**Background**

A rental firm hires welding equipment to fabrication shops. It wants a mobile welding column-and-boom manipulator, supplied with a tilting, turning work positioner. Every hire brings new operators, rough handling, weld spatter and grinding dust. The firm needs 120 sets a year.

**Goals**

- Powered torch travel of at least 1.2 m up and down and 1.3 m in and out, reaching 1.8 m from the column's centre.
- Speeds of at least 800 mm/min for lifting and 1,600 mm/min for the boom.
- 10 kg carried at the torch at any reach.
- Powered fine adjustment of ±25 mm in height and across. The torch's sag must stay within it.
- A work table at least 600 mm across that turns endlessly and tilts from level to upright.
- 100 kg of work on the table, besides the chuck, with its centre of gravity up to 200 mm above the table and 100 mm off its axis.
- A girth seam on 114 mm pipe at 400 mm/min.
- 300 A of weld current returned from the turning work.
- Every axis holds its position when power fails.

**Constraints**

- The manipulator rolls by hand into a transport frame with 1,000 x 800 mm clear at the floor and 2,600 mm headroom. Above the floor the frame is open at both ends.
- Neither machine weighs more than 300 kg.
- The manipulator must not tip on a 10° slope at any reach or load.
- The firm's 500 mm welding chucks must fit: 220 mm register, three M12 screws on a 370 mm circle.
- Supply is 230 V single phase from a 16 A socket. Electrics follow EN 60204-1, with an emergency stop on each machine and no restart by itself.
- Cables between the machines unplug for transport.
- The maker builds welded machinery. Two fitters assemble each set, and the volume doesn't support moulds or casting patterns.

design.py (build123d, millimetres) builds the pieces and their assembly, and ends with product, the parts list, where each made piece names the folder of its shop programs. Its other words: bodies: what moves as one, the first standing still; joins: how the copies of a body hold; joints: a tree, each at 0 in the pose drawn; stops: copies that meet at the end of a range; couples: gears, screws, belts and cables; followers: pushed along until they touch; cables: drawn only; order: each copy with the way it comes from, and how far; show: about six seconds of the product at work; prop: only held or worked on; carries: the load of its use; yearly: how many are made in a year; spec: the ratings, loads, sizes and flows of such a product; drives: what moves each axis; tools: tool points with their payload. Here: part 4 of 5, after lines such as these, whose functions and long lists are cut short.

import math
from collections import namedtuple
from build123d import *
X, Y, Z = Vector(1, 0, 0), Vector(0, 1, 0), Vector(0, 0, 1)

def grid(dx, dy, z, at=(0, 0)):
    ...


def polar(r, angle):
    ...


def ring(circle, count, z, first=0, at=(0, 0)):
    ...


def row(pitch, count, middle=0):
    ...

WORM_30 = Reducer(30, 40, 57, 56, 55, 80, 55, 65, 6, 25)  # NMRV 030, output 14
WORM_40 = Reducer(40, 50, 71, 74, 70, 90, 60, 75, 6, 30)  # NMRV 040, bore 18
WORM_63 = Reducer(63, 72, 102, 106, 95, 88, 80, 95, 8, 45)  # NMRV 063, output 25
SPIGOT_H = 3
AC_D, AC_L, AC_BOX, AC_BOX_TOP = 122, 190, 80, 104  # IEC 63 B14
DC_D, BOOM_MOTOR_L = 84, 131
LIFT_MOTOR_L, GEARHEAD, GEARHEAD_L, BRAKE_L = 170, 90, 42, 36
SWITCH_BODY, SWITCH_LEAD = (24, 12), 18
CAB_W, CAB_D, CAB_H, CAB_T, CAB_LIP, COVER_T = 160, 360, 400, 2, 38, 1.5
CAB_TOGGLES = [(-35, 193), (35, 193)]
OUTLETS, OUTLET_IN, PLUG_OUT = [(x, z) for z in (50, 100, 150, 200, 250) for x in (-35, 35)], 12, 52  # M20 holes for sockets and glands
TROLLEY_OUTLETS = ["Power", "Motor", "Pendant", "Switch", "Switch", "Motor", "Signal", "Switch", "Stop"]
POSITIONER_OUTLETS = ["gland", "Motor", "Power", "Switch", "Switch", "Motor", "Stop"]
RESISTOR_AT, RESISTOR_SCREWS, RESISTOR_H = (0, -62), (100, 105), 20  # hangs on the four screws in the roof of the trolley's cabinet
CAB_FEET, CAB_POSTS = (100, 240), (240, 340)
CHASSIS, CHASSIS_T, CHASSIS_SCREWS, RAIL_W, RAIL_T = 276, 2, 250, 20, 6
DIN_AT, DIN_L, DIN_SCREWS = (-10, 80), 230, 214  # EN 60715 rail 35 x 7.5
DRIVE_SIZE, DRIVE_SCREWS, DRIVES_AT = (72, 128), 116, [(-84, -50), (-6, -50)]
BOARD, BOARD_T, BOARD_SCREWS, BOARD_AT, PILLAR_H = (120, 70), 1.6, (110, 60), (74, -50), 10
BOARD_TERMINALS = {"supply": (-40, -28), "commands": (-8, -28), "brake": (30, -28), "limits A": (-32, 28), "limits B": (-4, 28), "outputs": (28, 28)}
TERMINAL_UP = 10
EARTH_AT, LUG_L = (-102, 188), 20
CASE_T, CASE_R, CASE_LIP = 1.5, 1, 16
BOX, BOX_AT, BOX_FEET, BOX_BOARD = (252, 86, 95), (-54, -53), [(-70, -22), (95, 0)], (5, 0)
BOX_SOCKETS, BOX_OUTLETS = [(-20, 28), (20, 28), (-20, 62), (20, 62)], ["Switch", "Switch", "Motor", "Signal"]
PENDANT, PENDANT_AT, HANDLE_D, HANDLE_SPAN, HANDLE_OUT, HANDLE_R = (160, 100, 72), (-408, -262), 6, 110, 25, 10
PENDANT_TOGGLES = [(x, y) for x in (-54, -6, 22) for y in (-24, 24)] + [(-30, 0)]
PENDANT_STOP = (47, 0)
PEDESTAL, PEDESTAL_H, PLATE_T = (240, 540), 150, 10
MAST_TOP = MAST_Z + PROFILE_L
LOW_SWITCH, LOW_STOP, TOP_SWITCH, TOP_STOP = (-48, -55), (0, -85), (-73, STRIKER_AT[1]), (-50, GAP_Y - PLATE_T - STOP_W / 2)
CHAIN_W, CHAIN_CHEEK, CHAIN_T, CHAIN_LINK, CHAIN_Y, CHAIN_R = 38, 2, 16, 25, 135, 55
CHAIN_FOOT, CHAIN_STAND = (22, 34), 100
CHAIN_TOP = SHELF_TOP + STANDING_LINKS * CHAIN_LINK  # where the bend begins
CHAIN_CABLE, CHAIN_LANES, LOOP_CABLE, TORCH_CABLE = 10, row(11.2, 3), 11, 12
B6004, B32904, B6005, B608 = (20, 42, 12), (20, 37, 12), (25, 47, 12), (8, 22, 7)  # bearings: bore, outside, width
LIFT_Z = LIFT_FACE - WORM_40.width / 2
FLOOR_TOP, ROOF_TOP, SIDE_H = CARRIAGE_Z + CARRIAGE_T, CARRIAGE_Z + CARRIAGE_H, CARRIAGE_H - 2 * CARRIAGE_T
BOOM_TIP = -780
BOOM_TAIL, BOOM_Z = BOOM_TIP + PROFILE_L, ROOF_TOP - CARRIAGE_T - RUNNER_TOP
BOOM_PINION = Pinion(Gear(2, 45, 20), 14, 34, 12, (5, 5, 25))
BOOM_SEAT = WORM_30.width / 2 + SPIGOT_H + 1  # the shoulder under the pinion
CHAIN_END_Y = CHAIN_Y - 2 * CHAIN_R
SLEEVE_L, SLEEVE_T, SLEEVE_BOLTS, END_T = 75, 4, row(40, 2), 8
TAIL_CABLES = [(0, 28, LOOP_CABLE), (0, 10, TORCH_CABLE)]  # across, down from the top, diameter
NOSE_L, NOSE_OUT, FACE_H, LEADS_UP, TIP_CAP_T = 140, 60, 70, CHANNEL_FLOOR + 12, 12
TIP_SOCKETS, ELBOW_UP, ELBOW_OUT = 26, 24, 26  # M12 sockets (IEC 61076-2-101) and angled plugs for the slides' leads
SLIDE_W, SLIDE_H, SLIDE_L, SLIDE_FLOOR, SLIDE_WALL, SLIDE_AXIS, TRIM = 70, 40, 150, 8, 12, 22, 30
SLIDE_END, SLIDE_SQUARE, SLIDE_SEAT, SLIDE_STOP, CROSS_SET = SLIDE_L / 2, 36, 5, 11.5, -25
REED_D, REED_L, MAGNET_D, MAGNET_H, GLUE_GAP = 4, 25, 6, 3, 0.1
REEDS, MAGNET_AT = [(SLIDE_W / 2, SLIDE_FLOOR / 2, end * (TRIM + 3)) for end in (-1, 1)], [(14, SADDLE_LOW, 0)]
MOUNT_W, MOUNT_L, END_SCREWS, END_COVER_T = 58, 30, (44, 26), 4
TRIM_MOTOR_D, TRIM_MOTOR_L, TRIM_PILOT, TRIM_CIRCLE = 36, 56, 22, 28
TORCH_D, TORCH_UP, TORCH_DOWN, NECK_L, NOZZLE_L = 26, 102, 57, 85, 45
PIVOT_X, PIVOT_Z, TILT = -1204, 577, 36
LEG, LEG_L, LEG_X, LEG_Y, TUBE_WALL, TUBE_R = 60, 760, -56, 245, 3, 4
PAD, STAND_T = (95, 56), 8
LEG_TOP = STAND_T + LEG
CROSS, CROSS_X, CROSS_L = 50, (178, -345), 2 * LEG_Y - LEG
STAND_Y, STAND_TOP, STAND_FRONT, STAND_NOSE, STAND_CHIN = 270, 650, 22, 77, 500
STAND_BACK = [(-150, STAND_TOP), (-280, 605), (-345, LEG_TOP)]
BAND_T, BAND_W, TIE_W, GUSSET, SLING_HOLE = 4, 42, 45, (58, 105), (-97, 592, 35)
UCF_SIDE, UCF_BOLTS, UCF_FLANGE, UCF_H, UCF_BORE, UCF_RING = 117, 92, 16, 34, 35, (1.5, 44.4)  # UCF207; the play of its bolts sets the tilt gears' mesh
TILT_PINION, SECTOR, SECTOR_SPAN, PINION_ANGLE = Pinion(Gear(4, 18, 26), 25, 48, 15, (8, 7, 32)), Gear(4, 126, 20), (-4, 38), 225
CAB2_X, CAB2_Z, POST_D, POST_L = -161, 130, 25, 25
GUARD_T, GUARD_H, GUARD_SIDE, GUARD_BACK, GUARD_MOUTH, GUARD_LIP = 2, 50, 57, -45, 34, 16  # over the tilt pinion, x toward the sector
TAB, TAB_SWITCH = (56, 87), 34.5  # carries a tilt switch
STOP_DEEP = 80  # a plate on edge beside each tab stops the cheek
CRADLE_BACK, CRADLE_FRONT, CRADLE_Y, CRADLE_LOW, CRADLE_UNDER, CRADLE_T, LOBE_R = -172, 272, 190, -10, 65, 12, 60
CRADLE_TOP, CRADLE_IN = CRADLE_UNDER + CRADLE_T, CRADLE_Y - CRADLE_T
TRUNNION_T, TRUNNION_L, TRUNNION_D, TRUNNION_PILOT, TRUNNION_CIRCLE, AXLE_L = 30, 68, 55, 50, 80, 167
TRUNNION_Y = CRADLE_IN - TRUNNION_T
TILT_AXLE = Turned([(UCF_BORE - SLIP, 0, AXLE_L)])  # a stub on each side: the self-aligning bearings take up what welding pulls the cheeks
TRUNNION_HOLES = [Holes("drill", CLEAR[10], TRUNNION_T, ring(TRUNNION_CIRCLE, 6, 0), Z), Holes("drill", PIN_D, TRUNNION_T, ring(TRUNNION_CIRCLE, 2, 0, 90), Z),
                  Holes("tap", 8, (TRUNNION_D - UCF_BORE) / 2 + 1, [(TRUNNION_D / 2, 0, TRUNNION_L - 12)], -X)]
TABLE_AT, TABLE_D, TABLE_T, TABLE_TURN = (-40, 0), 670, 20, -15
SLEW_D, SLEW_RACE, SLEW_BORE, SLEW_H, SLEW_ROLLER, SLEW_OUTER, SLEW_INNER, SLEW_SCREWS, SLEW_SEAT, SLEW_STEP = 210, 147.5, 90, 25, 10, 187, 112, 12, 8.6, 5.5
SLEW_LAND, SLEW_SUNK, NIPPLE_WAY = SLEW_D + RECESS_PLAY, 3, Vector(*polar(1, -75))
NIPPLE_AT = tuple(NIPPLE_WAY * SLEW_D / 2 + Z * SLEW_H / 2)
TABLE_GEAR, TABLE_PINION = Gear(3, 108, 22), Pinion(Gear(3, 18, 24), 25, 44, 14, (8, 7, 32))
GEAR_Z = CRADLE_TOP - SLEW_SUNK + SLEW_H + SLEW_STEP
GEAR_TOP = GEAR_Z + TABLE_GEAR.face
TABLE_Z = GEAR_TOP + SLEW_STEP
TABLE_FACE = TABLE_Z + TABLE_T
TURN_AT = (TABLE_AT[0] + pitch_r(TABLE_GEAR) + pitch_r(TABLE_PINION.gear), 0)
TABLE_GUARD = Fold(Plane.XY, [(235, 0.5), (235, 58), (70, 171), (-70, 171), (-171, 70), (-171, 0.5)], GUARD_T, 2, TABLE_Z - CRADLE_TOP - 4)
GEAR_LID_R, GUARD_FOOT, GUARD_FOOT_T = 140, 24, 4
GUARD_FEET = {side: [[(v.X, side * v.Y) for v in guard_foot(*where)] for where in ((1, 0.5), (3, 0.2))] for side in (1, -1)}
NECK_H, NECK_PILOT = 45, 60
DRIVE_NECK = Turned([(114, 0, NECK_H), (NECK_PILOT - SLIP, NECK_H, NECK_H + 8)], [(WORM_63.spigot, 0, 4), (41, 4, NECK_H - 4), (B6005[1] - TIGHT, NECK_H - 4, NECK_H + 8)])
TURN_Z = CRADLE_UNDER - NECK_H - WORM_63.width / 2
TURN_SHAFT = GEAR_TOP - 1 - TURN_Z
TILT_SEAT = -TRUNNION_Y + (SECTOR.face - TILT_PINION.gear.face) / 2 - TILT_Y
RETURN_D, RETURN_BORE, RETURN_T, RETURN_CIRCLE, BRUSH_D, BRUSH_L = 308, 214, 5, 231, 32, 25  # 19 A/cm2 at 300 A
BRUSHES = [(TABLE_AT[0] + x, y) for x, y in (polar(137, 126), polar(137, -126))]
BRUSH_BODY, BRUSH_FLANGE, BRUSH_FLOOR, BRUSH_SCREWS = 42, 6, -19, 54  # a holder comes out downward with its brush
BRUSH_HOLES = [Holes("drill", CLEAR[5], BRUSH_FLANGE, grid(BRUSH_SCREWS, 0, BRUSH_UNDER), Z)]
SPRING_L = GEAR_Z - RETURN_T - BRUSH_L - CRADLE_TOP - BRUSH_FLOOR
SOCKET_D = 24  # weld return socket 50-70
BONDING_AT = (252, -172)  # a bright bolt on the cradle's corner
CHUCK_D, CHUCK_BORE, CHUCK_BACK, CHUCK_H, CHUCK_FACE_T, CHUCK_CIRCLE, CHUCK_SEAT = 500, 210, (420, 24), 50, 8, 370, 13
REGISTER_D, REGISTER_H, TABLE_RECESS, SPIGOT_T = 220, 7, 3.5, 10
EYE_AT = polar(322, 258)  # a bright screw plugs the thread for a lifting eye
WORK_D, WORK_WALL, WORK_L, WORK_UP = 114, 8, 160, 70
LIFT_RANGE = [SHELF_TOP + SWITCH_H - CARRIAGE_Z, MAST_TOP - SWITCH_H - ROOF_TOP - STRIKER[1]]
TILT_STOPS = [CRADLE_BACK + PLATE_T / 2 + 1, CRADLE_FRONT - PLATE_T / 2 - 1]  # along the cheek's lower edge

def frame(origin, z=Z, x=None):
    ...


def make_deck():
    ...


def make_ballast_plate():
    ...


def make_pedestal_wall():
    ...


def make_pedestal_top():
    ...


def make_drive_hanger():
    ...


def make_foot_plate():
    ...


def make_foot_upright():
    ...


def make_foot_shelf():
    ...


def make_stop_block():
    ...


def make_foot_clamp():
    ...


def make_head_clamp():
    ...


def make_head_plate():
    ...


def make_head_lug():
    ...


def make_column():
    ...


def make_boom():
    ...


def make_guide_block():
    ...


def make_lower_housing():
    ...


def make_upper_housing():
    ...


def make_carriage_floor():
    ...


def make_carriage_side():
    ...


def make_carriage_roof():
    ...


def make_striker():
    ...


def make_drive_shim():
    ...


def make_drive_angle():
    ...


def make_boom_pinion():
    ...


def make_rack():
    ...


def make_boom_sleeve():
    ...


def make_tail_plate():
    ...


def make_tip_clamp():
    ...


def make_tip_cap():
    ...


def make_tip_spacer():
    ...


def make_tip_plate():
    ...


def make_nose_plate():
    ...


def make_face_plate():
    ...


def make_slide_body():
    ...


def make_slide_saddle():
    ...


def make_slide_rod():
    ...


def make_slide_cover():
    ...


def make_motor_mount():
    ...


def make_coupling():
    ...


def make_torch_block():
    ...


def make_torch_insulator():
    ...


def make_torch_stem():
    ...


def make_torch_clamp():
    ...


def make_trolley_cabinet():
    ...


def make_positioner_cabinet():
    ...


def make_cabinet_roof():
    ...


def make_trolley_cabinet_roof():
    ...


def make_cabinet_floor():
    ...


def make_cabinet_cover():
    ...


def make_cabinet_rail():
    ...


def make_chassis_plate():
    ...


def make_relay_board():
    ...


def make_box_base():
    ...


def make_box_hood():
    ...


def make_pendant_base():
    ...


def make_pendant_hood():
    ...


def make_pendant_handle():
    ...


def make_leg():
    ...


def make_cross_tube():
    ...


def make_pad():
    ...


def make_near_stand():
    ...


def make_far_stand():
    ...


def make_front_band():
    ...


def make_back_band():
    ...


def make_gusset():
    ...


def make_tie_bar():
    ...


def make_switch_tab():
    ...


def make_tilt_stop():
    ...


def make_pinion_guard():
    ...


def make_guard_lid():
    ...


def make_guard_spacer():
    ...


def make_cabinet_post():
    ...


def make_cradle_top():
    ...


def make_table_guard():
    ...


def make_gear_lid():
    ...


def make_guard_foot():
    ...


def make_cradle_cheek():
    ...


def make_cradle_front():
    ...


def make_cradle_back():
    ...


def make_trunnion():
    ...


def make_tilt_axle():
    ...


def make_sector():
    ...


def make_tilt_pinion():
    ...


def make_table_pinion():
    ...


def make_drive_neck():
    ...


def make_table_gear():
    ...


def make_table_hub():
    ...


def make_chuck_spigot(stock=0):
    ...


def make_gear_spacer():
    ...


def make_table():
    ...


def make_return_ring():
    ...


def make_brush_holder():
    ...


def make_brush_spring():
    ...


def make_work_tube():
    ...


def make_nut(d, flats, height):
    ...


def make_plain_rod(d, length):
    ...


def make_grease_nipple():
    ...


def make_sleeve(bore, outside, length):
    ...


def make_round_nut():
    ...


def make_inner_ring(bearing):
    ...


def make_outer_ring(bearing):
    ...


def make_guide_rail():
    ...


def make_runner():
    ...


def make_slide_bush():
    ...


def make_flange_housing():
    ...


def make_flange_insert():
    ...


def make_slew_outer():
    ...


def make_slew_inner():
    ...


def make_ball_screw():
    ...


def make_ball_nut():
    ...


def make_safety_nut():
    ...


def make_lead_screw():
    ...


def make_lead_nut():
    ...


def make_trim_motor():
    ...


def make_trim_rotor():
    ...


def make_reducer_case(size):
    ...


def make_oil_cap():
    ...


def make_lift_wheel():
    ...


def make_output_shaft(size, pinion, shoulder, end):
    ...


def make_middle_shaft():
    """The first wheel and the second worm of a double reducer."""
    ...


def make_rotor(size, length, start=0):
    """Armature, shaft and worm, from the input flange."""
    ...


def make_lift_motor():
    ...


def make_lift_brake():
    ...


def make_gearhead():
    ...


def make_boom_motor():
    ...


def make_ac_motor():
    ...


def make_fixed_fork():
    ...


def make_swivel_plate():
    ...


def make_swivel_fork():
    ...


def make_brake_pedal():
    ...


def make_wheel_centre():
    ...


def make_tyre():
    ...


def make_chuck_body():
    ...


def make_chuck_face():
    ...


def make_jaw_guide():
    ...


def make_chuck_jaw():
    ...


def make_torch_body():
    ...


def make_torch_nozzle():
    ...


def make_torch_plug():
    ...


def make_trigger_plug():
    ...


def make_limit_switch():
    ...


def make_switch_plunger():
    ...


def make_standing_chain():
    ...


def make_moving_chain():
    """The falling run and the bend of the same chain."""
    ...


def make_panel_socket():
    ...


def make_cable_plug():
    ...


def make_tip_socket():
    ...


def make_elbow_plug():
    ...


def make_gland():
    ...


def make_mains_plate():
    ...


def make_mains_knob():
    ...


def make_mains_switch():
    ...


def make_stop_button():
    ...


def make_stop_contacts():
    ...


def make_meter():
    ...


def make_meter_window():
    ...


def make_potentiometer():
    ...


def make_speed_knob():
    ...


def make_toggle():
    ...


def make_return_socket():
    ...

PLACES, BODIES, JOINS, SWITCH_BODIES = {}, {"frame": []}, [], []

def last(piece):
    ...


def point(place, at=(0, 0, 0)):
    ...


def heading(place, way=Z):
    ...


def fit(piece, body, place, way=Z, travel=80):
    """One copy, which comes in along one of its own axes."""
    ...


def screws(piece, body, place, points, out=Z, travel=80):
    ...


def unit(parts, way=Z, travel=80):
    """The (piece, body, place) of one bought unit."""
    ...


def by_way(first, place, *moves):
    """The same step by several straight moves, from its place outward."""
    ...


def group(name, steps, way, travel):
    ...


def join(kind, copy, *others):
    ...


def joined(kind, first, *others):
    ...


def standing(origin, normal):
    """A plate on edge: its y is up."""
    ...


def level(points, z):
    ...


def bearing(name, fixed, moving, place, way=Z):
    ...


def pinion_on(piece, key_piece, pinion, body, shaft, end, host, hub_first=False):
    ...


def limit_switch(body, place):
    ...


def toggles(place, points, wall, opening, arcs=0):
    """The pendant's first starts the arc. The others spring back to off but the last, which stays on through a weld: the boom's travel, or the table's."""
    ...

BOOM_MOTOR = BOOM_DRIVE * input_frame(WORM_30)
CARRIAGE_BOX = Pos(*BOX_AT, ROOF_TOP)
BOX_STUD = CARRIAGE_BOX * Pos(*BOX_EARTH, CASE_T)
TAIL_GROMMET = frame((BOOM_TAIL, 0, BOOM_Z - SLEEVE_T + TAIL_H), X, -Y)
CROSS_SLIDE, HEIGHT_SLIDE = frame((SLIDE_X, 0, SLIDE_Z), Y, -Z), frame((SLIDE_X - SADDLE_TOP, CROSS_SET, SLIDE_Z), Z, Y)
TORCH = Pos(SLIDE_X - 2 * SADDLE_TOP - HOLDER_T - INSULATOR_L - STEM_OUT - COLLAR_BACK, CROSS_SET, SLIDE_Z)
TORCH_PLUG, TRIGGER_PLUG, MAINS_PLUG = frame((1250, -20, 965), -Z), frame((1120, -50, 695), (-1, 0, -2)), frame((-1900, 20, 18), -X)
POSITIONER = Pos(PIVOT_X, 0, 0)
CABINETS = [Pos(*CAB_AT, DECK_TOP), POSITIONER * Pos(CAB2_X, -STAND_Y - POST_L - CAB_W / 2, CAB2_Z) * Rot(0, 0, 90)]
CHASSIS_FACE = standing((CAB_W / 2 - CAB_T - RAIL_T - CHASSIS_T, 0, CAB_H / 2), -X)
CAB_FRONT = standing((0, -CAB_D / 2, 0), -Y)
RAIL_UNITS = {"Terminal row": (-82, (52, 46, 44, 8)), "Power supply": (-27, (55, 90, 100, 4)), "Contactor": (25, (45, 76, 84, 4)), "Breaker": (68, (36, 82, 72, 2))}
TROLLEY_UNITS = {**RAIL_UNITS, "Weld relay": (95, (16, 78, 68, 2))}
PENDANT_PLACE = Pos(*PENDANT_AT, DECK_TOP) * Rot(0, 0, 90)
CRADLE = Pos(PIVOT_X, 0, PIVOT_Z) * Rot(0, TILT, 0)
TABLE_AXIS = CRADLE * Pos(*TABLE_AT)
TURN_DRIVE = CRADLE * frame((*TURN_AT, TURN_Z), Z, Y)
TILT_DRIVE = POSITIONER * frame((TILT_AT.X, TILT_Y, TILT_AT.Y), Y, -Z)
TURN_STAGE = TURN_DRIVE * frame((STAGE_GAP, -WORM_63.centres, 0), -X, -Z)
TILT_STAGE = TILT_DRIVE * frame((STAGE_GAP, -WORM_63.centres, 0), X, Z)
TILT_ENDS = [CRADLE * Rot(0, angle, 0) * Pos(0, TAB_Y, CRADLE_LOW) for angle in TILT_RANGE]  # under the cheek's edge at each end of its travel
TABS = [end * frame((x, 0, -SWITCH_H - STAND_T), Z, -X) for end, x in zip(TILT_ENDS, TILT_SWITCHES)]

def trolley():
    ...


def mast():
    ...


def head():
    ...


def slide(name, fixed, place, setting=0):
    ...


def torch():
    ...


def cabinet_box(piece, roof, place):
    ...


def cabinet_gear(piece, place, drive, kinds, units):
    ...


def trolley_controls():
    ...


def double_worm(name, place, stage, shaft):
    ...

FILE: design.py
def positioner_frame():
    def upright(y, x=0, z=0):
        return POSITIONER * frame((x, y, z), -Y, X)

    steel = [fit("Cross tube", "frame", POSITIONER * Pos(CROSS_X[0], 0, LEG_TOP - CROSS / 2) * Rot(0, 0, 90))]
    steel += [joined("weld", fit("Leg", "frame", POSITIONER * Pos(LEG_X, side * LEG_Y, LEG_TOP - LEG / 2), Y * side), "Cross tube-1") for side in (-1, 1)]
    steel.append(joined("weld", fit("Cross tube", "frame", POSITIONER * Pos(CROSS_X[1], 0, LEG_TOP - CROSS / 2) * Rot(0, 0, 90)), "Leg-1", "Leg-2"))
    for side, leg, stand in ((-1, "Leg-1", "Near stand"), (1, "Leg-2", "Far stand")):
        steel += [joined("weld", fit("Pad", "frame", POSITIONER * Pos(x, side * LEG_Y) * Rot(0, 0, 180 * (x < LEG_X)), -Z), leg) for x in row(LEG_L - PAD[0], 2, LEG_X)]
        steel.append(joined("weld", fit(stand, "frame", upright(side * (STAND_Y - STAND_T / 2) + STAND_T / 2), Y), leg))
        steel += [joined("weld", fit(band, "frame", upright(side * (STAND_Y - STAND_T - BAND_W / 2)), Z * side), last(stand), leg) for band in ("Front band", "Back band")]
        steel.append(joined("weld", fit("Gusset", "frame", upright(side * LEG_Y + STAND_T / 2, STAND_FRONT, LEG_TOP), X), last("Front band"), leg))
    high, low = (Vector(x, 0, z) for x, z in STAND_BACK[1:])
    slope = (high - low).normalized()
    steel.append(joined("weld", fit("Tie bar", "frame", POSITIONER * frame(high - slope * (TIE_W / 2 + 8), Y.cross(slope), slope), -Z), "Back band-1", "Back band-2"))
    steel += [joined("weld", fit("Switch tab", "frame", tab, -Y), "Near stand-1") for tab in TABS]
    for k, (end, x) in enumerate(zip(TILT_ENDS, TILT_STOPS), 1):
        steel.append(joined("weld", fit("Tilt stop", "frame", end * standing((x - PLATE_T / 2, 0, -STOP_DEEP / 2), X), X), "Near stand-1", f"Switch tab-{k}"))
    for tab in TABS:
        steel += limit_switch("frame", tab * Pos(0, -TAB_SWITCH, STAND_T))
    tooth = polar(1, PINION_ANGLE + 180 + TILT * SECTOR.teeth / TILT_PINION.gear.teeth)
    shaft = frame(TILT_DRIVE.position, Y, (tooth[0], 0, tooth[1]))
    drive = [double_worm("tilt", TILT_DRIVE, TILT_STAGE, shaft),
             *pinion_on("Tilt pinion", "Key 8x7x32", TILT_PINION, "tilt pinion", shaft, TILT_SEAT + TILT_PINION.gear.face + TILT_PINION.hub, "Tilt wheel shaft-1")]
    return steel + group("tilt drive", drive, Y, 60) + [screws("Cap screw M8x20", "frame", TILT_DRIVE, ring(WORM_63.circle, 4, -WORM_63.width / 2 - STAND_T, 45), -Z)]


def table_guard(side):
    wall, lid = (TABLE_AXIS * Pos(0, 0, CRADLE_TOP + z) * Rot(90 - side * 90, 0, 0) for z in (TABLE_GUARD.width / 2, TABLE_GUARD.width + COVER_T / 2))
    half = [fit("Table guard", "cradle", wall)]
    half.append(joined("weld", fit("Gear lid", "cradle", lid, Z * side), last("Table guard")))
    half += [joined("weld", fit("Guard foot", "cradle", CRADLE * frame((*at, CRADLE_TOP), Z, way), -Z), last("Table guard")) for at, way in GUARD_FEET[side]]
    return [*group(last("Table guard") + " with lid", half, Y * side, 220), screws("Hex bolt M6x12", "cradle", CRADLE, [(*at, CRADLE_TOP + GUARD_FOOT_T) for at, _ in GUARD_FEET[side]])]


def cradle():
    top, middle = CRADLE * Pos(0, 0, CRADLE_TOP), (CRADLE_UNDER + CRADLE_LOW) / 2
    parts = [fit("Cradle top", "cradle", CRADLE * Pos(0, 0, CRADLE_UNDER))]
    parts += [joined("weld", fit("Cradle cheek", "cradle", CRADLE * frame((0, y, 0), -Y, X), -Y), "Cradle top-1") for y in (-CRADLE_IN, CRADLE_Y)]
    parts += [joined("weld", fit(piece, "cradle", CRADLE * standing((x, 0, middle), way), -Z), "Cradle top-1", "Cradle cheek-1", "Cradle cheek-2")
              for piece, x, way in (("Cradle front", CRADLE_FRONT, -X), ("Cradle back", CRADLE_BACK, X))]
    for side in (1, -1):
        trunnion = CRADLE * frame((0, side * TRUNNION_Y, 0), Y * side, X)
        parts.append(fit("Trunnion", "cradle", trunnion, -Z))
        if side < 0:
            parts.append(fit("Sector", "cradle", trunnion * Pos(0, 0, -SECTOR.face), -Z))
        parts.append(screws("Cap screw M10x60" if side < 0 else "Cap screw M10x40", "cradle", trunnion, ring(TRUNNION_CIRCLE, 6, -SECTOR.face * (side < 0)), -Z))
    parts.append(joined("press", screws("Spring pin 10x60", "cradle", trunnion, ring(TRUNNION_CIRCLE, 2, TRUNNION_T + CRADLE_T, 90)), "Sector-1", "Trunnion-2", "Cradle cheek-1"))
    parts += [screws("Return socket", "cradle", CRADLE, [(CRADLE_BACK, 0, middle)], -X), screws("Socket nut", "cradle", CRADLE, [(CRADLE_BACK + STAND_T, 0, middle)], X, 40)]
    neck, shaft = CRADLE * Pos(*TURN_AT, CRADLE_UNDER - NECK_H), CRADLE * Pos(*TURN_AT, TURN_Z) * Rot(0, 0, 180 + 180 / TABLE_PINION.gear.teeth)
    drive = [double_worm("table", TURN_DRIVE, TURN_STAGE, shaft), fit("Drive neck", "cradle", neck, Z, 130),
             bearing("Bearing 6005", "cradle", "table pinion", neck * Pos(0, 0, DRIVE_NECK.inside[2][1]))]
    join("press", "Bearing 6005 outer ring-1", "Drive neck-1")
    parts += group("table drive", drive, heading(CRADLE, -Z), 200) + [screws("Cap screw M8x70", "cradle", top, ring(WORM_63.circle, 4, 0, 45, TURN_AT))]
    parts += pinion_on("Table pinion", "Key 8x7x32", TABLE_PINION, "table pinion", shaft, TURN_SHAFT, "Table wheel shaft-1", True)
    slew, gear, turned = TABLE_AXIS * Pos(0, 0, CRADLE_TOP - SLEW_SUNK), TABLE_AXIS * Pos(0, 0, GEAR_Z), Rot(0, 0, TABLE_TURN)
    parts += [unit([("Slewing outer ring", "cradle", slew), ("Slewing inner ring", "table", slew * turned)], heading(slew)),
              screws("Cap screw M8x25", "cradle", slew, ring(SLEW_OUTER, SLEW_SCREWS, SLEW_H - SLEW_SEAT)), screws("Grease nipple", "cradle", slew, [NIPPLE_AT], NIPPLE_WAY),
              screws("Hex bolt M8x14", "cradle", top, [(*BONDING_AT, 0)]), fit("Gear spacer", "table", slew * Pos(0, 0, SLEW_H) * turned)]
    wheel = [fit("Table gear", "table", gear), joined("press", fit("Table hub", "table", gear), "Table gear-1"), fit("Return ring", "table", gear * Pos(0, 0, -RETURN_T), -Z),
             screws("Cap screw M4x12", "table", gear, ring(RETURN_CIRCLE, 6, -RETURN_T), -Z)]
    parts += group("table gear", wheel, heading(CRADLE), 80) + [fit("Gear spacer", "table", TABLE_AXIS * Pos(0, 0, GEAR_TOP) * turned), *table_guard(1), *table_guard(-1)]
    flanges, steps, axle_r = [POSITIONER * standing((0, side * STAND_Y, PIVOT_Z), Y * side) for side in (1, -1)], [], TILT_AXLE.outside[0][0] / 2
    for flange in flanges:
        steps += [unit([("Flange bearing housing", "frame", flange), ("Flange bearing insert", "cradle", flange)], heading(flange)),
                  screws("Hex bolt M12x40", "frame", flange, grid(UCF_BOLTS, UCF_BOLTS, UCF_FLANGE)), screws("Nut M12", "frame", flange, grid(UCF_BOLTS, UCF_BOLTS, -STAND_T), -Z)]
    steps += group("cradle", parts, heading(CRADLE), 500) + [fit("Tilt axle", "cradle", trunnion, Z, AXLE_L + 50) for trunnion in PLACES["Trunnion"]]
    for flange, trunnion in zip(flanges, PLACES["Trunnion"]):
        steps += [screws("Set screw M8x8", "cradle", place, [(axle_r + 8, 0, z)], X, 20) for place, z in ((flange, UCF_RING[1] - 6), (trunnion, TRUNNION_HOLES[-1].points[0][2]))]
    chuck = TABLE_AXIS * Pos(0, 0, TABLE_FACE)
    jaws = [(piece, "table", chuck * Pos(0, 0, CHUCK_H) * Rot(0, 0, angle)) for angle in (60, 180, 300) for piece in ("Jaw guide", "Chuck jaw")]
    return steps + [fit("Table", "table", TABLE_AXIS * Pos(0, 0, TABLE_Z) * turned), screws("Cap screw M8x60", "table", chuck * turned, ring(SLEW_INNER, SLEW_SCREWS, -TABLE_RECESS - SLEW_SEAT)),
                    screws("Set screw M10x10", "table", chuck * turned, [(*EYE_AT, 0)]), fit("Chuck spigot", "table", chuck * Pos(0, 0, -TABLE_RECESS)),
                    unit([("Chuck body", "table", chuck), ("Chuck face", "table", chuck), *jaws], heading(chuck)),
                    screws("Cap screw M12x55", "table", chuck, ring(CHUCK_CIRCLE, 3, CHUCK_H - CHUCK_SEAT)), fit("Work tube", "table", chuck * Pos(0, 0, WORK_UP))]


def brushes():
    steps = []
    for k, at in enumerate(BRUSHES, 1):
        holder = CRADLE * Pos(*at, CRADLE_TOP)
        parts = [fit("Brush holder", "cradle", holder), fit("Brush spring", "cradle", holder * Pos(0, 0, BRUSH_FLOOR)), fit("Brush", "cradle", holder * Pos(0, 0, BRUSH_FLOOR + SPRING_L))]
        steps += [{"group": f"brush {k}", "steps": parts}, by_way({"put": [f"@brush {k}"]}, holder, Z * -45, Y * math.copysign(20, -at[1]), Z * -80, X * -400),
                  screws("Cap screw M5x16", "cradle", holder, BRUSH_HOLES[0].points, -Z)]
    return steps


def pinion_guard():
    x, z = polar(1, PINION_ANGLE + 180)
    place = frame(TILT_DRIVE.position + Y * WORM_63.width / 2, Y, (x, 0, z))
    hood = [fit("Pinion guard", "frame", place), joined("weld", fit("Guard lid", "frame", place), "Pinion guard-1")]
    return [screws("Guard spacer", "frame", place, grid(0, WORM_63.circle, 0)), *group("pinion guard", hood, Y, 60),
            screws("Cap screw M8x65", "frame", place, grid(0, WORM_63.circle, GUARD_H + GUARD_T))]


def positioner_controls():
    place = CABINETS[1]
    posts = [(y, CAB_H / 2 + z) for y, z, _ in grid(*CAB_POSTS, 0)]
    return [screws("Cabinet post", "frame", place, [(CAB_W / 2 + POST_L, *at) for at in posts], -X), *group("positioner cabinet", cabinet_box("Positioner cabinet", "Cabinet roof", place), -Y, 60),
            screws("Cap screw M8x35", "frame", place, [(CAB_W / 2 - CAB_T, *at) for at in posts], -X, 200), *toggles(place * CAB_FRONT, CAB_TOGGLES, CAB_T, -X),
            *cabinet_gear("Positioner cabinet", place, "Inverter", POSITIONER_OUTLETS, RAIL_UNITS)]


ORDER = [*trolley(), *mast(), *head(), *slide("cross", "boom", CROSS_SLIDE, CROSS_SET), *slide("height", "cross saddle", HEIGHT_SLIDE), *torch(), *trolley_controls(),
         *group("positioner", positioner_frame() + cradle() + brushes() + pinion_guard() + positioner_controls(), -Y, 1000), fit("Mains plug", "frame", MAINS_PLUG)]


# ================================================================ cables
CABLES = []
BLACK_SHEATH, GREY_SHEATH, WHITE_SHEATH, EARTH_SHEATH = "black rubber", "grey plastic", "white plastic", "#9cc030 plastic"
BEND = 3.2  # radius over diameter
HERE = Pos()


def laid(body, d, *corners, place=HERE):
    """Straight runs from corner to corner, with the cable's smallest bends."""
    corners = [Vector(p) for p in corners]
    ways = [(b - a).normalized() for a, b in zip(corners, corners[1:])]
    marks = [(corners[0], ways[0])]
    for corner, before, after in zip(corners[1:], ways, ways[1:]):
        run = BEND * d * math.tan(math.radians(before.get_angle(after)) / 2)
        marks += [(corner - before * run, before), (corner + after * run, after)]
    return [[body, point(place, p), heading(place, way)] for p, way in marks + [(corners[-1], ways[-1])]]


def hung(body, start, end, *points):
    """A free curve through the points, which starts and ends in the given directions."""
    chords = [(Vector(b) - Vector(a)).normalized() for a, b in zip(points, points[1:])]
    ways = [start, *[a + b for a, b in zip(chords, chords[1:])], end]
    return [[body, list(p), list(Vector(way).normalized())] for p, way in zip(points, ways)]


def cable(d, finish, *stretches):
    CABLES.append({"d": d, "finish": finish, "through": [mark for stretch in stretches for mark in stretch]})


def lead(body, d, *corners, place=HERE, finish=BLACK_SHEATH):
    cable(d, finish, laid(body, d, *corners, place=place))

def cabinet_wiring(place, trolley_side):
    face = place * CHASSIS_FACE  # x toward the front panel, y up, z toward the cover

    def wire(*corners, finish=GREY_SHEATH):
        lead("frame", 3.5, *corners, place=face, finish=finish)

    def from_outlet(k, x, *corners):
        y, z = OUTLETS[k][1] - CAB_H / 2, CHASSIS_FACE.position.X - OUTLETS[k][0]
        wire((OUTLET_IN - CAB_D / 2, y, z), (x, y, z), *corners)

    def pole(name, across, side):
        x, (_, height, depth, _) = TROLLEY_UNITS[name]
        return x + across, DIN_AT[1] + side * height / 2, depth - 26

    def bay(k, across, side):
        return DRIVES_AT[k][0] + across, DRIVES_AT[k][1] + side * (DRIVE_SIZE[1] / 2 - 18), 37

    def down_to(name, across, z):
        x, y = BOARD_AT[0] - BOARD_TERMINALS[name][1], BOARD_AT[1] + BOARD_TERMINALS[name][0] + across
        return (x, y, z), (x, y, PILLAR_H - CHASSIS_T + BOARD_T + TERMINAL_UP)

    def via(p, y):
        return p[0], y, p[2]

    def bridge(a, b, y):
        wire(a, via(a, y), via(b, y), b)

    # 230 V: inlet, switch and breaker; from there the supply, and through the contactor the terminals and drives
    from_outlet(0, -150, (-150, -115, 124), (-150, 150, 124), (138, 150, 124))
    wire((138, 150, 95), (68, 150, 95), via(pole("Breaker", 0, 1), 150), pole("Breaker", 0, 1))
    bridge(pole("Breaker", 0, -1), pole("Contactor", 12, -1), 22)
    bridge(pole("Breaker", 9, -1), pole("Power supply", 0, -1), 14)
    bridge(pole("Contactor", -4, 1), pole("Terminal row", 16, 1), 158)
    for k, across in enumerate((0, 16)):
        feed = pole("Terminal row", across, -1)
        wire(feed, via(feed, 36), via(bay(k, -20 * k, 1), 14), bay(k, -20 * k, 1))
        signal = bay(k, 24, -1)
        wire(signal, via(signal, -114), (signal[0], -114, 68 - 6 * k), (34 + 8 * k, -114, 68 - 6 * k), *down_to("outputs", 5 - 10 * k, 68 - 6 * k))
    # earth, meter, speed knob
    earth = pole("Terminal row", -20, 1)
    wire(earth, via(earth, 138), (EARTH_AT[0], 158, -5), (EARTH_AT[0], EARTH_AT[1] - LUG_L, -5), finish=EARTH_SHEATH)
    wire((160, 68, 72), (128, 68, 72), (128, 28, 37), via(bay(1, 22, 1), 28), bay(1, 22, 1))
    wire((164, -68, 72), (136, -68, 72), (136, 16, 37), via(bay(1, 28, 1), 16), bay(1, 28, 1))
    # 24 V through the contactor's third pole to the board
    bridge(pole("Power supply", 14, 1), pole("Contactor", -14, 1), 142)
    wire(pole("Contactor", -14, -1), via(pole("Contactor", -14, -1), 26), (116, 26, 74), *down_to("supply", 0, 74))
    # stop loop: supply, terminals, the other machine's button, the pendant's, this one's, the contactor's holding contact with the switch's start contact across it, the coil
    bridge(pole("Power supply", -14, 1), pole("Terminal row", -8, 1), 146)
    from_outlet(8 if trolley_side else 6, -130, (-92, 62, 107), (-92, 62, 26))
    wire((132, 130, 36), (112, 130, 36), (112, 172, 36), (-95, 172, 18), pole("Terminal row", -13, 1))
    wire((132, 146, 36), (39, 146, 36), via(pole("Contactor", 14, 1), 136), pole("Contactor", 14, 1))
    wire((138, 140, 104), (45, 140, 104), via(pole("Contactor", 20, 1), 140), pole("Contactor", 20, 1))
    bridge(pole("Contactor", 19, -1), pole("Contactor", -5, -1), 30)
    # motors, limit switches, commands
    from_outlet(1, bay(0, -16, -1)[0], bay(0, -16, -1))
    from_outlet(5, -136, (-136, -130, 60), via(bay(1, -16, -1), -130), bay(1, -16, -1))
    from_outlet(3, -150, (-150, -165, 52), (46, -165, 52), *down_to("limits A", -5, 52))
    from_outlet(4, -140, (-140, -77, 115), *down_to("limits A", 5, 115))
    if trolley_side:
        from_outlet(2, -140, (-140, -130, 107), (102, -130, 107), *down_to("commands", -5, 107))
        from_outlet(2, -128, (-128, -70, 90), (-128, 25, 90), (-98, 62, 90), (-98, 62, 26))  # the pendant's stop button, in both stop loops
        from_outlet(6, 102, *down_to("commands", 5, 107))
        from_outlet(6, -110, (60, -92, 107), *down_to("supply", -2.5, 107))
        wire((-RESISTOR_AT[1] - RESISTOR_SCREWS[1] / 2 - 6, 186, 108), (-62, 186, 108), (-62, 24, 108), via(bay(0, 22, 1), 24), bay(0, 22, 1))
        from_outlet(7, -140, (-140, 0, 80), *down_to("limits B", 0, 80))
        from_outlet(1, -125, (-125, -178, 28), (126, -178, 28), (126, -20, 44), *down_to("brake", 0, 44))
        # weld relay: coil and holding contact from the pendant, the trigger's contact from chain cable 1, and the coil's return
        coil, trigger = (pole("Weld relay", across, -1) for across in (4, -4))
        from_outlet(2, -110, (coil[0], -16, 122), (coil[0], 19, 96), via(coil, 19), coil)
        from_outlet(6, -140, (trigger[0], 8, 114), via(trigger, 8), trigger)
        bridge(pole("Weld relay", 4, 1), pole("Power supply", 4, 1), 164)
    else:
        from_outlet(2, -128, (-128, -70, 80), (-128, 25, 80), (-105, 62, 80), (-105, 62, 26))
        bridge(pole("Breaker", -9, -1), pole("Terminal row", -22, -1), 28)  # the trolley's feed, ahead of the contactor
        for (x, z), across in zip(CAB_TOGGLES, (-5, 5)):
            y, out = z - CAB_H / 2, CHASSIS_FACE.position.X - x
            wire((162, y, out), (144, y, out), *down_to("commands", across, out))


def cable_end(cabinet, kinds, k):
    """The back of a plug, or the inside of a gland."""
    return point(cabinet, (OUTLETS[k][0], CAB_D / 2 + (-OUTLET_IN if kinds[k] == "gland" else PLUG_OUT), OUTLETS[k][1]))


def from_trolley(k, y):
    end = cable_end(CABINETS[0], TROLLEY_OUTLETS, k)
    return end, (end[0], y, end[2])


def from_positioner(k, x):
    end = cable_end(CABINETS[1], POSITIONER_OUTLETS, k)
    return end, (x, *end[1:])


def manipulator_cables():
    slot = ROOF_TOP + CHAIN_STAND / 2
    board = CARRIAGE_BOX * Pos(*BOX_BOARD, PILLAR_H + BOARD_T + TERMINAL_UP)

    def onto(name, across, z):
        x, y, top = point(board, (BOARD_TERMINALS[name][0] + across, BOARD_TERMINALS[name][1], 0))
        return (x, y, z), (x, y, top)

    left, middle, right = CHAIN_LANES
    for k, out, x, y, lane in ((6, 220, -128, 62, left), (7, 205, -140, 50, middle), (5, 205, -152, 38, right)):
        cable(CHAIN_CABLE, BLACK_SHEATH,
              laid("frame", CHAIN_CABLE, *from_trolley(k, out), (x, out, 340), (x, y, 340), (lane, y, 350), (lane, CHAIN_Y, 350), (lane, CHAIN_Y, CHAIN_TOP + LIFT_RANGE[0] - CHAIN_LINK)),
              hung("carriage", Z, -Z, *[(lane, CHAIN_Y - CHAIN_R + dy, CHAIN_TOP + dz) for dy, dz in (polar(CHAIN_R, angle) for angle in row(45, 5, 90))]),
              laid("carriage", CHAIN_CABLE, (lane, CHAIN_END_Y, ROOF_TOP + CHAIN_STAND), (lane, CHAIN_END_Y, slot), (lane, -14, slot)))
    # lift motor, its brake, lower and upper switch
    lead("frame", 9, *from_trolley(1, 285), (16, 285, 190), (16, 190, LIFT_Z), (16, 97, LIFT_Z))
    lead("frame", 4, *level([(6, 97), (6, 170), (-25, 170), (-25, 143)], LIFT_Z))
    lead("frame", 6, *from_trolley(3, 235), (-135, 235, 298), (-108, -55, 298), (-108, -55, 453), (-54, -55, 453))
    lead("frame", 5, *from_trolley(4, 250), (-128, 250, 312), (-112, 80, 312), (-21, 80, 352), (-21, 160, 352),
         *level([(-24, 160), (-24, 95), (-36, 42), (TOP_SWITCH[0], 42), (TOP_SWITCH[0], TOP_SWITCH[1] - SWITCH_BODY[0] / 2)], MAST_TOP - SWITCH_LEAD))

    # carriage box: boom motor, boom switches, fan; the chain's cables end on its sockets and its board
    box_end = BOX_AT[0] + BOX[0] / 2
    (far, near, motor, loop), (far_plug, near_plug, motor_plug, loop_plug) = ([(box_end + x, BOX_AT[1] + y, ROOF_TOP + z) for y, z in BOX_SOCKETS] for x in (-OUTLET_IN, PLUG_OUT))
    _, y, z = point(BOOM_MOTOR)
    lead("carriage", 7, motor_plug, (150, *motor[1:]), (150, 95, 1262), (150, 95, z), (150, y + DC_D / 2, z), finish=WHITE_SHEATH)
    lead("carriage", 6, near_plug, (160, *near[1:]), (160, near[1], ROOF_TOP))
    lead("carriage", 6, far_plug, (146, *far[1:]), (146, -109, 1219), (-140, -106, 1219), (-170, -106, 1203), (-168, -48, 1203))
    for lane, end in ((right, motor), (middle, near), (middle, far)):
        lead("carriage", 4, (lane, -14, slot), (lane, end[1], slot), (40, *end[1:]), end, finish=GREY_SHEATH)
    for name in ("supply", "commands"):
        lead("carriage", 4, (left, -14, slot), (left, -45, slot), *onto(name, 0, slot), finish=GREY_SHEATH)
    x, y, z = point(BOX_STUD, (LUG_L, 0, 3))
    lead("carriage", 3, (right, -14, slot), (right, y, slot), (x + 16, y, slot), (x + 16, y, z), (x, y, z), finish=EARTH_SHEATH)
    lead("carriage", 3, (left, -14, slot), (left, loop[1], slot), (40, *loop[1:]), loop, finish=GREY_SHEATH)  # the trigger's two cores pass through
    for name in ("outputs", "limits A", "limits B"):
        lead("carriage", 4, loop, (30, *loop[1:]), *onto(name, 0, loop[2]), finish=GREY_SHEATH)
    x, y, z = point(CARRIAGE_BOX, (-BOX[0] / 2 - 2, 0, BOX[2] / 2))
    for across, finish in ((-2.5, "red plastic"), (2.5, BLACK_SHEATH)):
        lead("carriage", 1.5, (x, y + across, z), (-150, y + across, z), *onto("supply", across, z), finish=finish)

    # the hanging loop feeds the two slides' sockets through the boom's channel
    channel, branch = BOOM_Z + LEADS_UP, (1221, -4, 1148)
    loop_grip, torch_grip = ([(x, y, z) for z in (-3, END_T + 3)] for x, y, _ in TAIL_CABLES)
    cable(LOOP_CABLE, BLACK_SHEATH, laid("carriage", LOOP_CABLE, loop_plug, (162, *loop[1:]), (166, 72, 1245), (176, 70, 1100)),
          hung("carriage", (1, 0, -4), (3, -1, -1), (209, 68, 960), (259, 70, 747), (329, 78, 551), (435, 75, 375), (593, 55, 255)),
          hung("boom", (5, -1, 2), Z, (814, 0, 268), (971, -10, 384), (1074, -15, 540), (1146, -20, 739), (1186, -22, 923), branch),
          laid("boom", LOOP_CABLE, *loop_grip[::-1], place=TAIL_GROMMET), hung("boom", -X, -X, (1000, 0, 1190), (700, 0, 1184), (400, 0, 1158), (200, 0, channel)),
          laid("boom", LOOP_CABLE, (0, 0, channel), (BOOM_TIP + 30, 0, channel)))
    cross, height = (point(place, at) for place, at in zip(PLACES["Trim motor"], ((0, 0, TRIM_MOTOR_L), (-TRIM_MOTOR_D / 2, 0, TRIM_MOTOR_L - 8))))
    elbow, out = BOOM_TIP - END_T - ELBOW_UP, TIP_SOCKETS / 2 + ELBOW_OUT
    for side, body, place in ((1, "boom", CROSS_SLIDE), (-1, "cross saddle", HEIGHT_SLIDE)):
        y = side * TIP_SOCKETS / 2
        lead("boom", 3, *level([(BOOM_TIP + 30, 2 * side), (BOOM_TIP + 24, 2 * side), (BOOM_TIP + 10, y), (BOOM_TIP + 4, y)], channel), finish=GREY_SHEATH)
        for x, y, z in REEDS:  # they join the motor's lead in its end cap
            cap = SLIDE_END + MOUNT_L + TRIM_MOTOR_L - 8
            lead(body, 1.5, (x, y, z), (x + 6, y, z), (x + 1, y, SLIDE_END), (TRIM_MOTOR_D / 2 + 8, SLIDE_AXIS, cap), (TRIM_MOTOR_D / 2, SLIDE_AXIS, cap), place=place)
    lead("boom", 5, (elbow, out, channel), (elbow, 195, channel), (cross[0], 195, cross[2]), cross)
    cable(5, WHITE_SHEATH, laid("boom", 5, (elbow, -out, channel), (elbow, -70, channel)),
          hung("cross saddle", (-1, 0, 1), Y, (-885, -150, 1130), (-904, -125, 1240), (-904, -85, 1303), height))

    top = point(TORCH, (0, 0, TORCH_UP))
    cable(TORCH_CABLE, BLACK_SHEATH, hung("height saddle", Z, (1, 0, 0.4), top, (-1032, -22, 1314)),
          hung("boom", X, X, (-670, 4, 1334), (-260, 4, 1330), (-55, 4, 1323), (150, 4, 1292), (380, 4, 1242), (610, 4, 1218), (890, 4, 1220), (1075, 4, 1234)),
          laid("boom", TORCH_CABLE, *torch_grip, place=TAIL_GROMMET), hung("boom", (1, -1, -8), -Z, (1236, -6, 1140), point(TORCH_PLUG)))
    cable(6, BLACK_SHEATH, hung("boom", (1, 0, -3), heading(TRIGGER_PLUG), branch, (1235, -14, 1060), (1212, -45, 935), (1167, -48, 800), point(TRIGGER_PLUG)))

    # pendant
    gland = point(PENDANT_PLACE, (OUTLET_IN - PENDANT[0] / 2, 0, PENDANT[2] / 2))
    cable(8, GREY_SHEATH, laid("frame", 8, *from_trolley(2, 175)),
          hung("frame", (-1, 0, -0.5), (1, 0, 1), (-335, 225, 215), (-400, 120, 150), (-425, -60, 148), (-492, -190, 150), (-520, -280, 100), (-508, -360, 55), (-468, -425, 75), (-428, -435, 135)),
          laid("frame", 8, (gland[0], -370, gland[2]), gland))
    for x, y in PENDANT_TOGGLES:
        lead("frame", 2, (OUTLET_IN - PENDANT[0] / 2, 0, PENDANT[2] / 2), (-60, 0, PENDANT[2] / 2), (x, y, 30), (x, y, PENDANT[2] - CASE_T - 16), place=PENDANT_PLACE, finish=GREY_SHEATH)
    x, y = PENDANT_STOP
    lead("frame", 2, (OUTLET_IN - PENDANT[0] / 2, 0, PENDANT[2] / 2), (-60, 0, PENDANT[2] / 2), (-50, 0, 14), (x, y, 14), (x, y, 24.5), place=PENDANT_PLACE, finish=GREY_SHEATH)


def positioner_cables():
    # mains lead, then the supply and the stop loop across the floor to the trolley
    plug = point(MAINS_PLUG)
    lead("frame", 10, *from_positioner(0, -1620), (-1660, -320, 165), (-1790, -130, 5), (-1800, *plug[1:]), plug)
    for k, far, x, d, floor, way, rise in (
            (2, 0, -1700, 11, [(-1800, 350), (-1850, 600), (-1720, 745), (-1400, 700), (-950, 530), (-620, 430)], (1, -2, 0.5), [(-307, 265, 178)]),
            (6, 8, -1740, 8, [(-1900, 350), (-2120, 800), (-1950, 1020), (-1500, 900), (-950, 680), (-440, 470)], (1, -1, 3), [(-305, 370, 130), (-284, 290, 345)])):
        cable(d, BLACK_SHEATH, laid("frame", 16, *from_positioner(k, -1650), (x + 30, -300, from_positioner(k, x)[0][2]), (x, -60, d / 2), (x, 100, d / 2)),
              hung("frame", Y, (2, -1, 0), *level(floor, d / 2)),
              hung("frame", way, -Y, *rise, *from_trolley(far, 175)[::-1]))
    # tilt and table motors, tilt switches, brush braids
    tilt, table = (point(PLACES[piece][0], (0, AC_BOX_TOP - 20, 85 + AC_BOX / 2)) for piece in ("Tilt motor", "Table motor"))
    lead("frame", 9, *from_positioner(1, -1628), (-1628, -150, 120), (tilt[0], -150, 120), (tilt[0], 50, 120), (tilt[0], 50, tilt[2]), tilt)
    # the table motor's cable is tied on the back cross tube; its bight on the floor between the stands pays out as the table comes level
    tie = (PIVOT_X + CROSS_X[1] + CROSS / 2, table[1], LEG_TOP + 5)
    cable(9, BLACK_SHEATH, laid("frame", 9, *from_positioner(5, -1640), (-1640, *tie[1:]), tie),
          hung("frame", (1, -5, -3), (4, 1, 1.5), (-1462, 70, 40), (-1445, -60, 10), (-1385, -120, 8), (-1325, -55, 20), (-1315, 55, 90), (-1245, 125, 140)),
          hung("cradle", heading(CRADLE), heading(CRADLE), Vector(table) - Vector(heading(CRADLE)) * 40, table))
    back, front = ([point(tab, (0, -TAB_SWITCH - SWITCH_BODY[1] / 2 - out, STAND_T + SWITCH_LEAD)) for out in (20, 0)] for tab in TABS)
    lead("frame", 6, *from_positioner(3, -1618), (-1618, -205, 230), (-1515, -205, 230), (-1490, -165, back[0][2]), *back)
    lead("frame", 6, *from_positioner(4, -1620), (-1655, -340, 260), (-1655, -158, 150), (front[0][0], -158, 150), *front)
    socket = (CRADLE_UNDER + CRADLE_LOW) / 2
    for x, y in BRUSHES:
        lead("cradle", 9, (x, y, CRADLE_TOP + BRUSH_FLOOR + SPRING_L), (x, y, socket), (CRADLE_BACK + 29, math.copysign(5, y), socket), place=CRADLE, finish="copper")


cabinet_wiring(CABINETS[0], True)
cabinet_wiring(CABINETS[1], False)
manipulator_cables()
positioner_cables()


def copies(piece, shape):
    return [place * shape for place in PLACES[piece]]


if __name__ == "__main__":
    assembly = Compound(children=[
        *copies("Deck", make_deck()),  # Deck
        *copies("Ballast plate", make_ballast_plate()),  # Ballast plate
        *copies("Pedestal wall", make_pedestal_wall()),  # Pedestal wall
        *copies("Pedestal top", make_pedestal_top()),  # Pedestal top
        *copies("Foot plate", make_foot_plate()),  # Foot plate
        *copies("Foot upright", make_foot_upright()),  # Foot upright
        *copies("Foot shelf", make_foot_shelf()),  # Foot shelf
        *copies("Stop block", make_stop_block()),  # Stop block
        *copies("Foot clamp", make_foot_clamp()),  # Foot clamp
        *copies("Head plate", make_head_plate()),  # Head plate
        *copies("Head lug", make_head_lug()),  # Head lug
        *copies("Head clamp", make_head_clamp()),  # Head clamp
        *copies("Carriage side", make_carriage_side()),  # Carriage side
        *copies("Carriage roof", make_carriage_roof()),  # Carriage roof
        *copies("Striker", make_striker()),  # Striker
        *copies("Boom sleeve", make_boom_sleeve()),  # Boom sleeve
        *copies("Tail plate", make_tail_plate()),  # Tail plate
        *copies("Tip clamp", make_tip_clamp()),  # Tip clamp
        *copies("Tip cap", make_tip_cap()),  # Tip cap
        *copies("Tip spacer", make_tip_spacer()),  # Tip spacer
        *copies("Tip plate", make_tip_plate()),  # Tip plate
        *copies("Nose plate", make_nose_plate()),  # Nose plate
        *copies("Face plate", make_face_plate()),  # Face plate
        *copies("Cabinet rail", make_cabinet_rail()),  # Cabinet rail
        *copies("Pendant handle", make_pendant_handle()),  # Pendant handle
        *copies("Leg", make_leg()),  # Leg
        *copies("Cross tube", make_cross_tube()),  # Cross tube
        *copies("Pad", make_pad()),  # Pad
        *copies("Near stand", make_near_stand()),  # Near stand
        *copies("Far stand", make_far_stand()),  # Far stand
        *copies("Front band", make_front_band()),  # Front band
        *copies("Back band", make_back_band()),  # Back band
        *copies("Gusset", make_gusset()),  # Gusset
        *copies("Tie bar", make_tie_bar()),  # Tie bar
        *copies("Switch tab", make_switch_tab()),  # Switch tab
        *copies("Tilt stop", make_tilt_stop()),  # Tilt stop
        *copies("Cabinet post", make_cabinet_post()),  # Cabinet post
        *copies("Carriage floor", make_carriage_floor()),  # Carriage floor
        *copies("Trolley cabinet", make_trolley_cabinet()),  # Trolley cabinet
        *copies("Positioner cabinet", make_positioner_cabinet()),  # Positioner cabinet
        *copies("Cabinet roof", make_cabinet_roof()),  # Cabinet roof
        *copies("Trolley cabinet roof", make_trolley_cabinet_roof()),  # Trolley cabinet roof
        *copies("Cabinet floor", make_cabinet_floor()),  # Cabinet floor
        *copies("Cabinet cover", make_cabinet_cover()),  # Cabinet cover
        *copies("Box base", make_box_base()),  # Box base
        *copies("Box hood", make_box_hood()),  # Box hood
        *copies("Pendant base", make_pendant_base()),  # Pendant base
        *copies("Pendant hood", make_pendant_hood()),  # Pendant hood
        *copies("Drive hanger", make_drive_hanger()),  # Drive hanger
        *copies("Drive angle", make_drive_angle()),  # Drive angle
        *copies("Cradle top", make_cradle_top()),  # Cradle top
        *copies("Cradle cheek", make_cradle_cheek()),  # Cradle cheek
        *copies("Cradle front", make_cradle_front()),  # Cradle front
        *copies("Cradle back", make_cradle_back()),  # Cradle back
        *copies("Table guard", make_table_guard()),  # Table guard
        *copies("Gear lid", make_gear_lid()),  # Gear lid
        *copies("Guard foot", make_guard_foot()),  # Guard foot
        *copies("Pinion guard", make_pinion_guard()),  # Pinion guard
        *copies("Guard lid", make_guard_lid()),  # Guard lid
        *copies("Column", make_column()),  # Column
        *copies("Boom", make_boom()),  # Boom
        *copies("Guide block", make_guide_block()),  # Guide block
        *copies("Slide body", make_slide_body()),  # Slide body
        *copies("Slide saddle", make_slide_saddle()),  # Slide saddle
        *copies("Motor mount", make_motor_mount()),  # Motor mount
        *copies("Torch block", make_torch_block()),  # Torch block
        *copies("Torch clamp", make_torch_clamp()),  # Torch clamp
        *copies("Torch stem", make_torch_stem()),  # Torch stem
        *copies("Slide cover", make_slide_cover()),  # Slide cover
        *copies("Drive neck", make_drive_neck()),  # Drive neck
        *copies("Slide rod", make_slide_rod()),  # Slide rod
        *copies("Lower housing", make_lower_housing()),  # Lower housing
        *copies("Upper housing", make_upper_housing()),  # Upper housing
        *copies("Boom pinion", make_boom_pinion()),  # Boom pinion
        *copies("Tilt pinion", make_tilt_pinion()),  # Tilt pinion
        *copies("Table pinion", make_table_pinion()),  # Table pinion
        *copies("Table hub", make_table_hub()),  # Table hub
        *copies("Chuck spigot", make_chuck_spigot()),  # Chuck spigot
        *copies("Trunnion", make_trunnion()),  # Trunnion
        *copies("Tilt axle", make_tilt_axle()),  # Tilt axle
        *copies("Coupling", make_coupling()),  # Coupling
        *copies("Rack", make_rack()),  # Rack
        *copies("Sector", make_sector()),  # Sector
        *copies("Table gear", make_table_gear()),  # Table gear
        *copies("Table", make_table()),  # Table
        *copies("Gear spacer", make_gear_spacer()),  # Gear spacer
        *copies("Guard spacer", make_guard_spacer()),  # Guard spacer
        *copies("Chassis plate", make_chassis_plate()),  # Chassis plate
        *copies("Drive shim", make_drive_shim()),  # Drive shim
        *copies("Relay board", make_relay_board()),  # Relay board
        *copies("Torch insulator", make_torch_insulator()),  # Torch insulator
        *copies("Brush holder", make_brush_holder()),  # Brush holder
        *copies("Return ring", make_return_ring()),  # Return ring
        *copies("Brush spring", make_brush_spring()),  # Brush spring
        *copies("Swivel plate", make_swivel_plate()),  # Swivel plate
        *copies("Swivel fork", make_swivel_fork()),  # Swivel fork
        *copies("Brake pedal", make_brake_pedal()),  # Brake pedal
        *copies("Fixed fork", make_fixed_fork()),  # Fixed fork
        *copies("Swivel wheel", make_wheel_centre()),  # Swivel wheel
        *copies("Swivel tyre", make_tyre()),  # Swivel tyre
        *copies("Fixed wheel", make_wheel_centre()),  # Fixed wheel
        *copies("Fixed tyre", make_tyre()),  # Fixed tyre
        *copies("Lift reducer", make_reducer_case(WORM_40)),  # Lift reducer
        *copies("Oil cap", make_oil_cap()),  # Oil cap
        *copies("Lift wheel", make_lift_wheel()),  # Lift wheel
        *copies("Lift motor", make_lift_motor()),  # Lift motor
        *copies("Lift rotor", make_rotor(WORM_40, LIFT_MOTOR_L)),  # Lift rotor
        *copies("Lift brake", make_lift_brake()),  # Lift brake
        *copies("Boom reducer", make_reducer_case(WORM_30)),  # Boom reducer
        *copies("Boom wheel shaft", make_output_shaft(WORM_30, BOOM_PINION, BOOM_SEAT, BOOM_SEAT + BOOM_PINION.gear.face + BOOM_PINION.hub)),  # Boom wheel shaft
        *copies("Boom gearhead", make_gearhead()),  # Boom gearhead
        *copies("Boom motor", make_boom_motor()),  # Boom motor
        *copies("Boom rotor", make_rotor(WORM_30, GEARHEAD_L + BOOM_MOTOR_L, GEARHEAD_L)),  # Boom rotor
        *copies("Tilt reducer", make_reducer_case(WORM_63)),  # Tilt reducer
        *copies("Tilt wheel shaft", make_output_shaft(WORM_63, TILT_PINION, TILT_SEAT, TILT_SEAT + TILT_PINION.gear.face + TILT_PINION.hub)),  # Tilt wheel shaft
        *copies("Tilt middle shaft", make_middle_shaft()),  # Tilt middle shaft
        *copies("Tilt first stage", make_reducer_case(WORM_40)),  # Tilt first stage
        *copies("Tilt motor", make_ac_motor()),  # Tilt motor
        *copies("Tilt rotor", make_rotor(WORM_40, AC_L)),  # Tilt rotor
        *copies("Table reducer", make_reducer_case(WORM_63)),  # Table reducer
        *copies("Table wheel shaft", make_output_shaft(WORM_63, TABLE_PINION, WORM_63.width / 2 + SPIGOT_H, TURN_SHAFT)),  # Table wheel shaft
        *copies("Table middle shaft", make_middle_shaft()),  # Table middle shaft
        *copies("Table first stage", make_reducer_case(WORM_40)),  # Table first stage
        *copies("Table motor", make_ac_motor()),  # Table motor
        *copies("Table rotor", make_rotor(WORM_40, AC_L)),  # Table rotor
        *copies("Ball screw", make_ball_screw()),  # Ball screw
        *copies("Ball nut", make_ball_nut()),  # Ball nut
        *copies("Safety nut", make_safety_nut()),  # Safety nut
        *copies("Round nut", make_round_nut()),  # Round nut
        *copies("Bearing 6004 outer ring", make_outer_ring(B6004)),  # Bearing 6004 outer ring
        *copies("Bearing 6004 inner ring", make_inner_ring(B6004)),  # Bearing 6004 inner ring
        *copies("Bearing 6005 outer ring", make_outer_ring(B6005)),  # Bearing 6005 outer ring
        *copies("Bearing 6005 inner ring", make_inner_ring(B6005)),  # Bearing 6005 inner ring
        *copies("Bearing 608 outer ring", make_outer_ring(B608)),  # Bearing 608 outer ring
        *copies("Bearing 608 inner ring", make_inner_ring(B608)),  # Bearing 608 inner ring
        *copies("Bearing 32904 outer ring", make_outer_ring(B32904)),  # Bearing 32904 outer ring
        *copies("Bearing 32904 inner ring", make_inner_ring(B32904)),  # Bearing 32904 inner ring
        *copies("Guide rail", make_guide_rail()),  # Guide rail
        *copies("Runner", make_runner()),  # Runner
        *copies("Flange bearing housing", make_flange_housing()),  # Flange bearing housing
        *copies("Flange bearing insert", make_flange_insert()),  # Flange bearing insert
        *copies("Slewing outer ring", make_slew_outer()),  # Slewing outer ring
        *copies("Slewing inner ring", make_slew_inner()),  # Slewing inner ring
        *copies("Grease nipple", make_grease_nipple()),  # Grease nipple
        *copies("Slide bush", make_slide_bush()),  # Slide bush
        *copies("Lead screw", make_lead_screw()),  # Lead screw
        *copies("Lead nut", make_lead_nut()),  # Lead nut
        *copies("Trim motor", make_trim_motor()),  # Trim motor
        *copies("Trim rotor", make_trim_rotor()),  # Trim rotor
        *copies("Chuck body", make_chuck_body()),  # Chuck body
        *copies("Chuck face", make_chuck_face()),  # Chuck face
        *copies("Jaw guide", make_jaw_guide()),  # Jaw guide
        *copies("Chuck jaw", make_chuck_jaw()),  # Chuck jaw
        *copies("Work tube", make_work_tube()),  # Work tube
        *copies("Torch body", make_torch_body()),  # Torch body
        *copies("Torch nozzle", make_torch_nozzle()),  # Torch nozzle
        *copies("Torch plug", make_torch_plug()),  # Torch plug
        *copies("Trigger plug", make_trigger_plug()),  # Trigger plug
        *copies("Brush", make_sleeve(1, BRUSH_D - 0.2, BRUSH_L)),  # Brush
        *copies("Return socket", make_return_socket()),  # Return socket
        *copies("Socket nut", make_nut(SOCKET_D, 30, 6)),  # Socket nut
        *copies("Limit switch", make_limit_switch()),  # Limit switch
        *copies("Switch plunger", make_switch_plunger()),  # Switch plunger
        *copies("Reed switch", make_plain_rod(REED_D, REED_L)),  # Reed switch
        *copies("Magnet", make_plain_rod(MAGNET_D, MAGNET_H)),  # Magnet
        *copies("Standing chain", make_standing_chain()),  # Standing chain
        *copies("Moving chain", make_moving_chain()),  # Moving chain
        *copies("Cable gland", make_gland()),  # Cable gland
        *copies("Gland nut", make_nut(20, 24, 5)),  # Gland nut
        *copies("Power socket", make_panel_socket()),  # Power socket
        *copies("Power plug", make_cable_plug()),  # Power plug
        *copies("Motor socket", make_panel_socket()),  # Motor socket
        *copies("Motor plug", make_cable_plug()),  # Motor plug
        *copies("Signal socket", make_panel_socket()),  # Signal socket
        *copies("Signal plug", make_cable_plug()),  # Signal plug
        *copies("Switch socket", make_panel_socket()),  # Switch socket
        *copies("Switch plug", make_cable_plug()),  # Switch plug
        *copies("Pendant socket", make_panel_socket()),  # Pendant socket
        *copies("Pendant plug", make_cable_plug()),  # Pendant plug
        *copies("Stop socket", make_panel_socket()),  # Stop socket
        *copies("Stop plug", make_cable_plug()),  # Stop plug
        *copies("Slide socket", make_tip_socket()),  # Slide socket
        *copies("Slide plug", make_elbow_plug()),  # Slide plug
        *copies("Mains switch", make_mains_switch()),  # Mains switch
        *copies("Mains plate", make_mains_plate()),  # Mains plate
        *copies("Mains knob", make_mains_knob()),  # Mains knob
        *copies("Stop button", make_stop_button()),  # Stop button
        *copies("Stop contacts", make_stop_contacts()),  # Stop contacts
        *copies("Speed meter", make_meter()),  # Speed meter
        *copies("Meter window", make_meter_window()),  # Meter window
        *copies("Potentiometer", make_potentiometer()),  # Potentiometer
        *copies("Potentiometer nut", make_nut(9, 12, 2)),  # Potentiometer nut
        *copies("Speed knob", make_speed_knob()),  # Speed knob
        *copies("Toggle switch", make_toggle()),  # Toggle switch
        *copies("Weld switch", make_toggle()),  # Weld switch
        *copies("Jog switch", make_toggle()),  # Jog switch
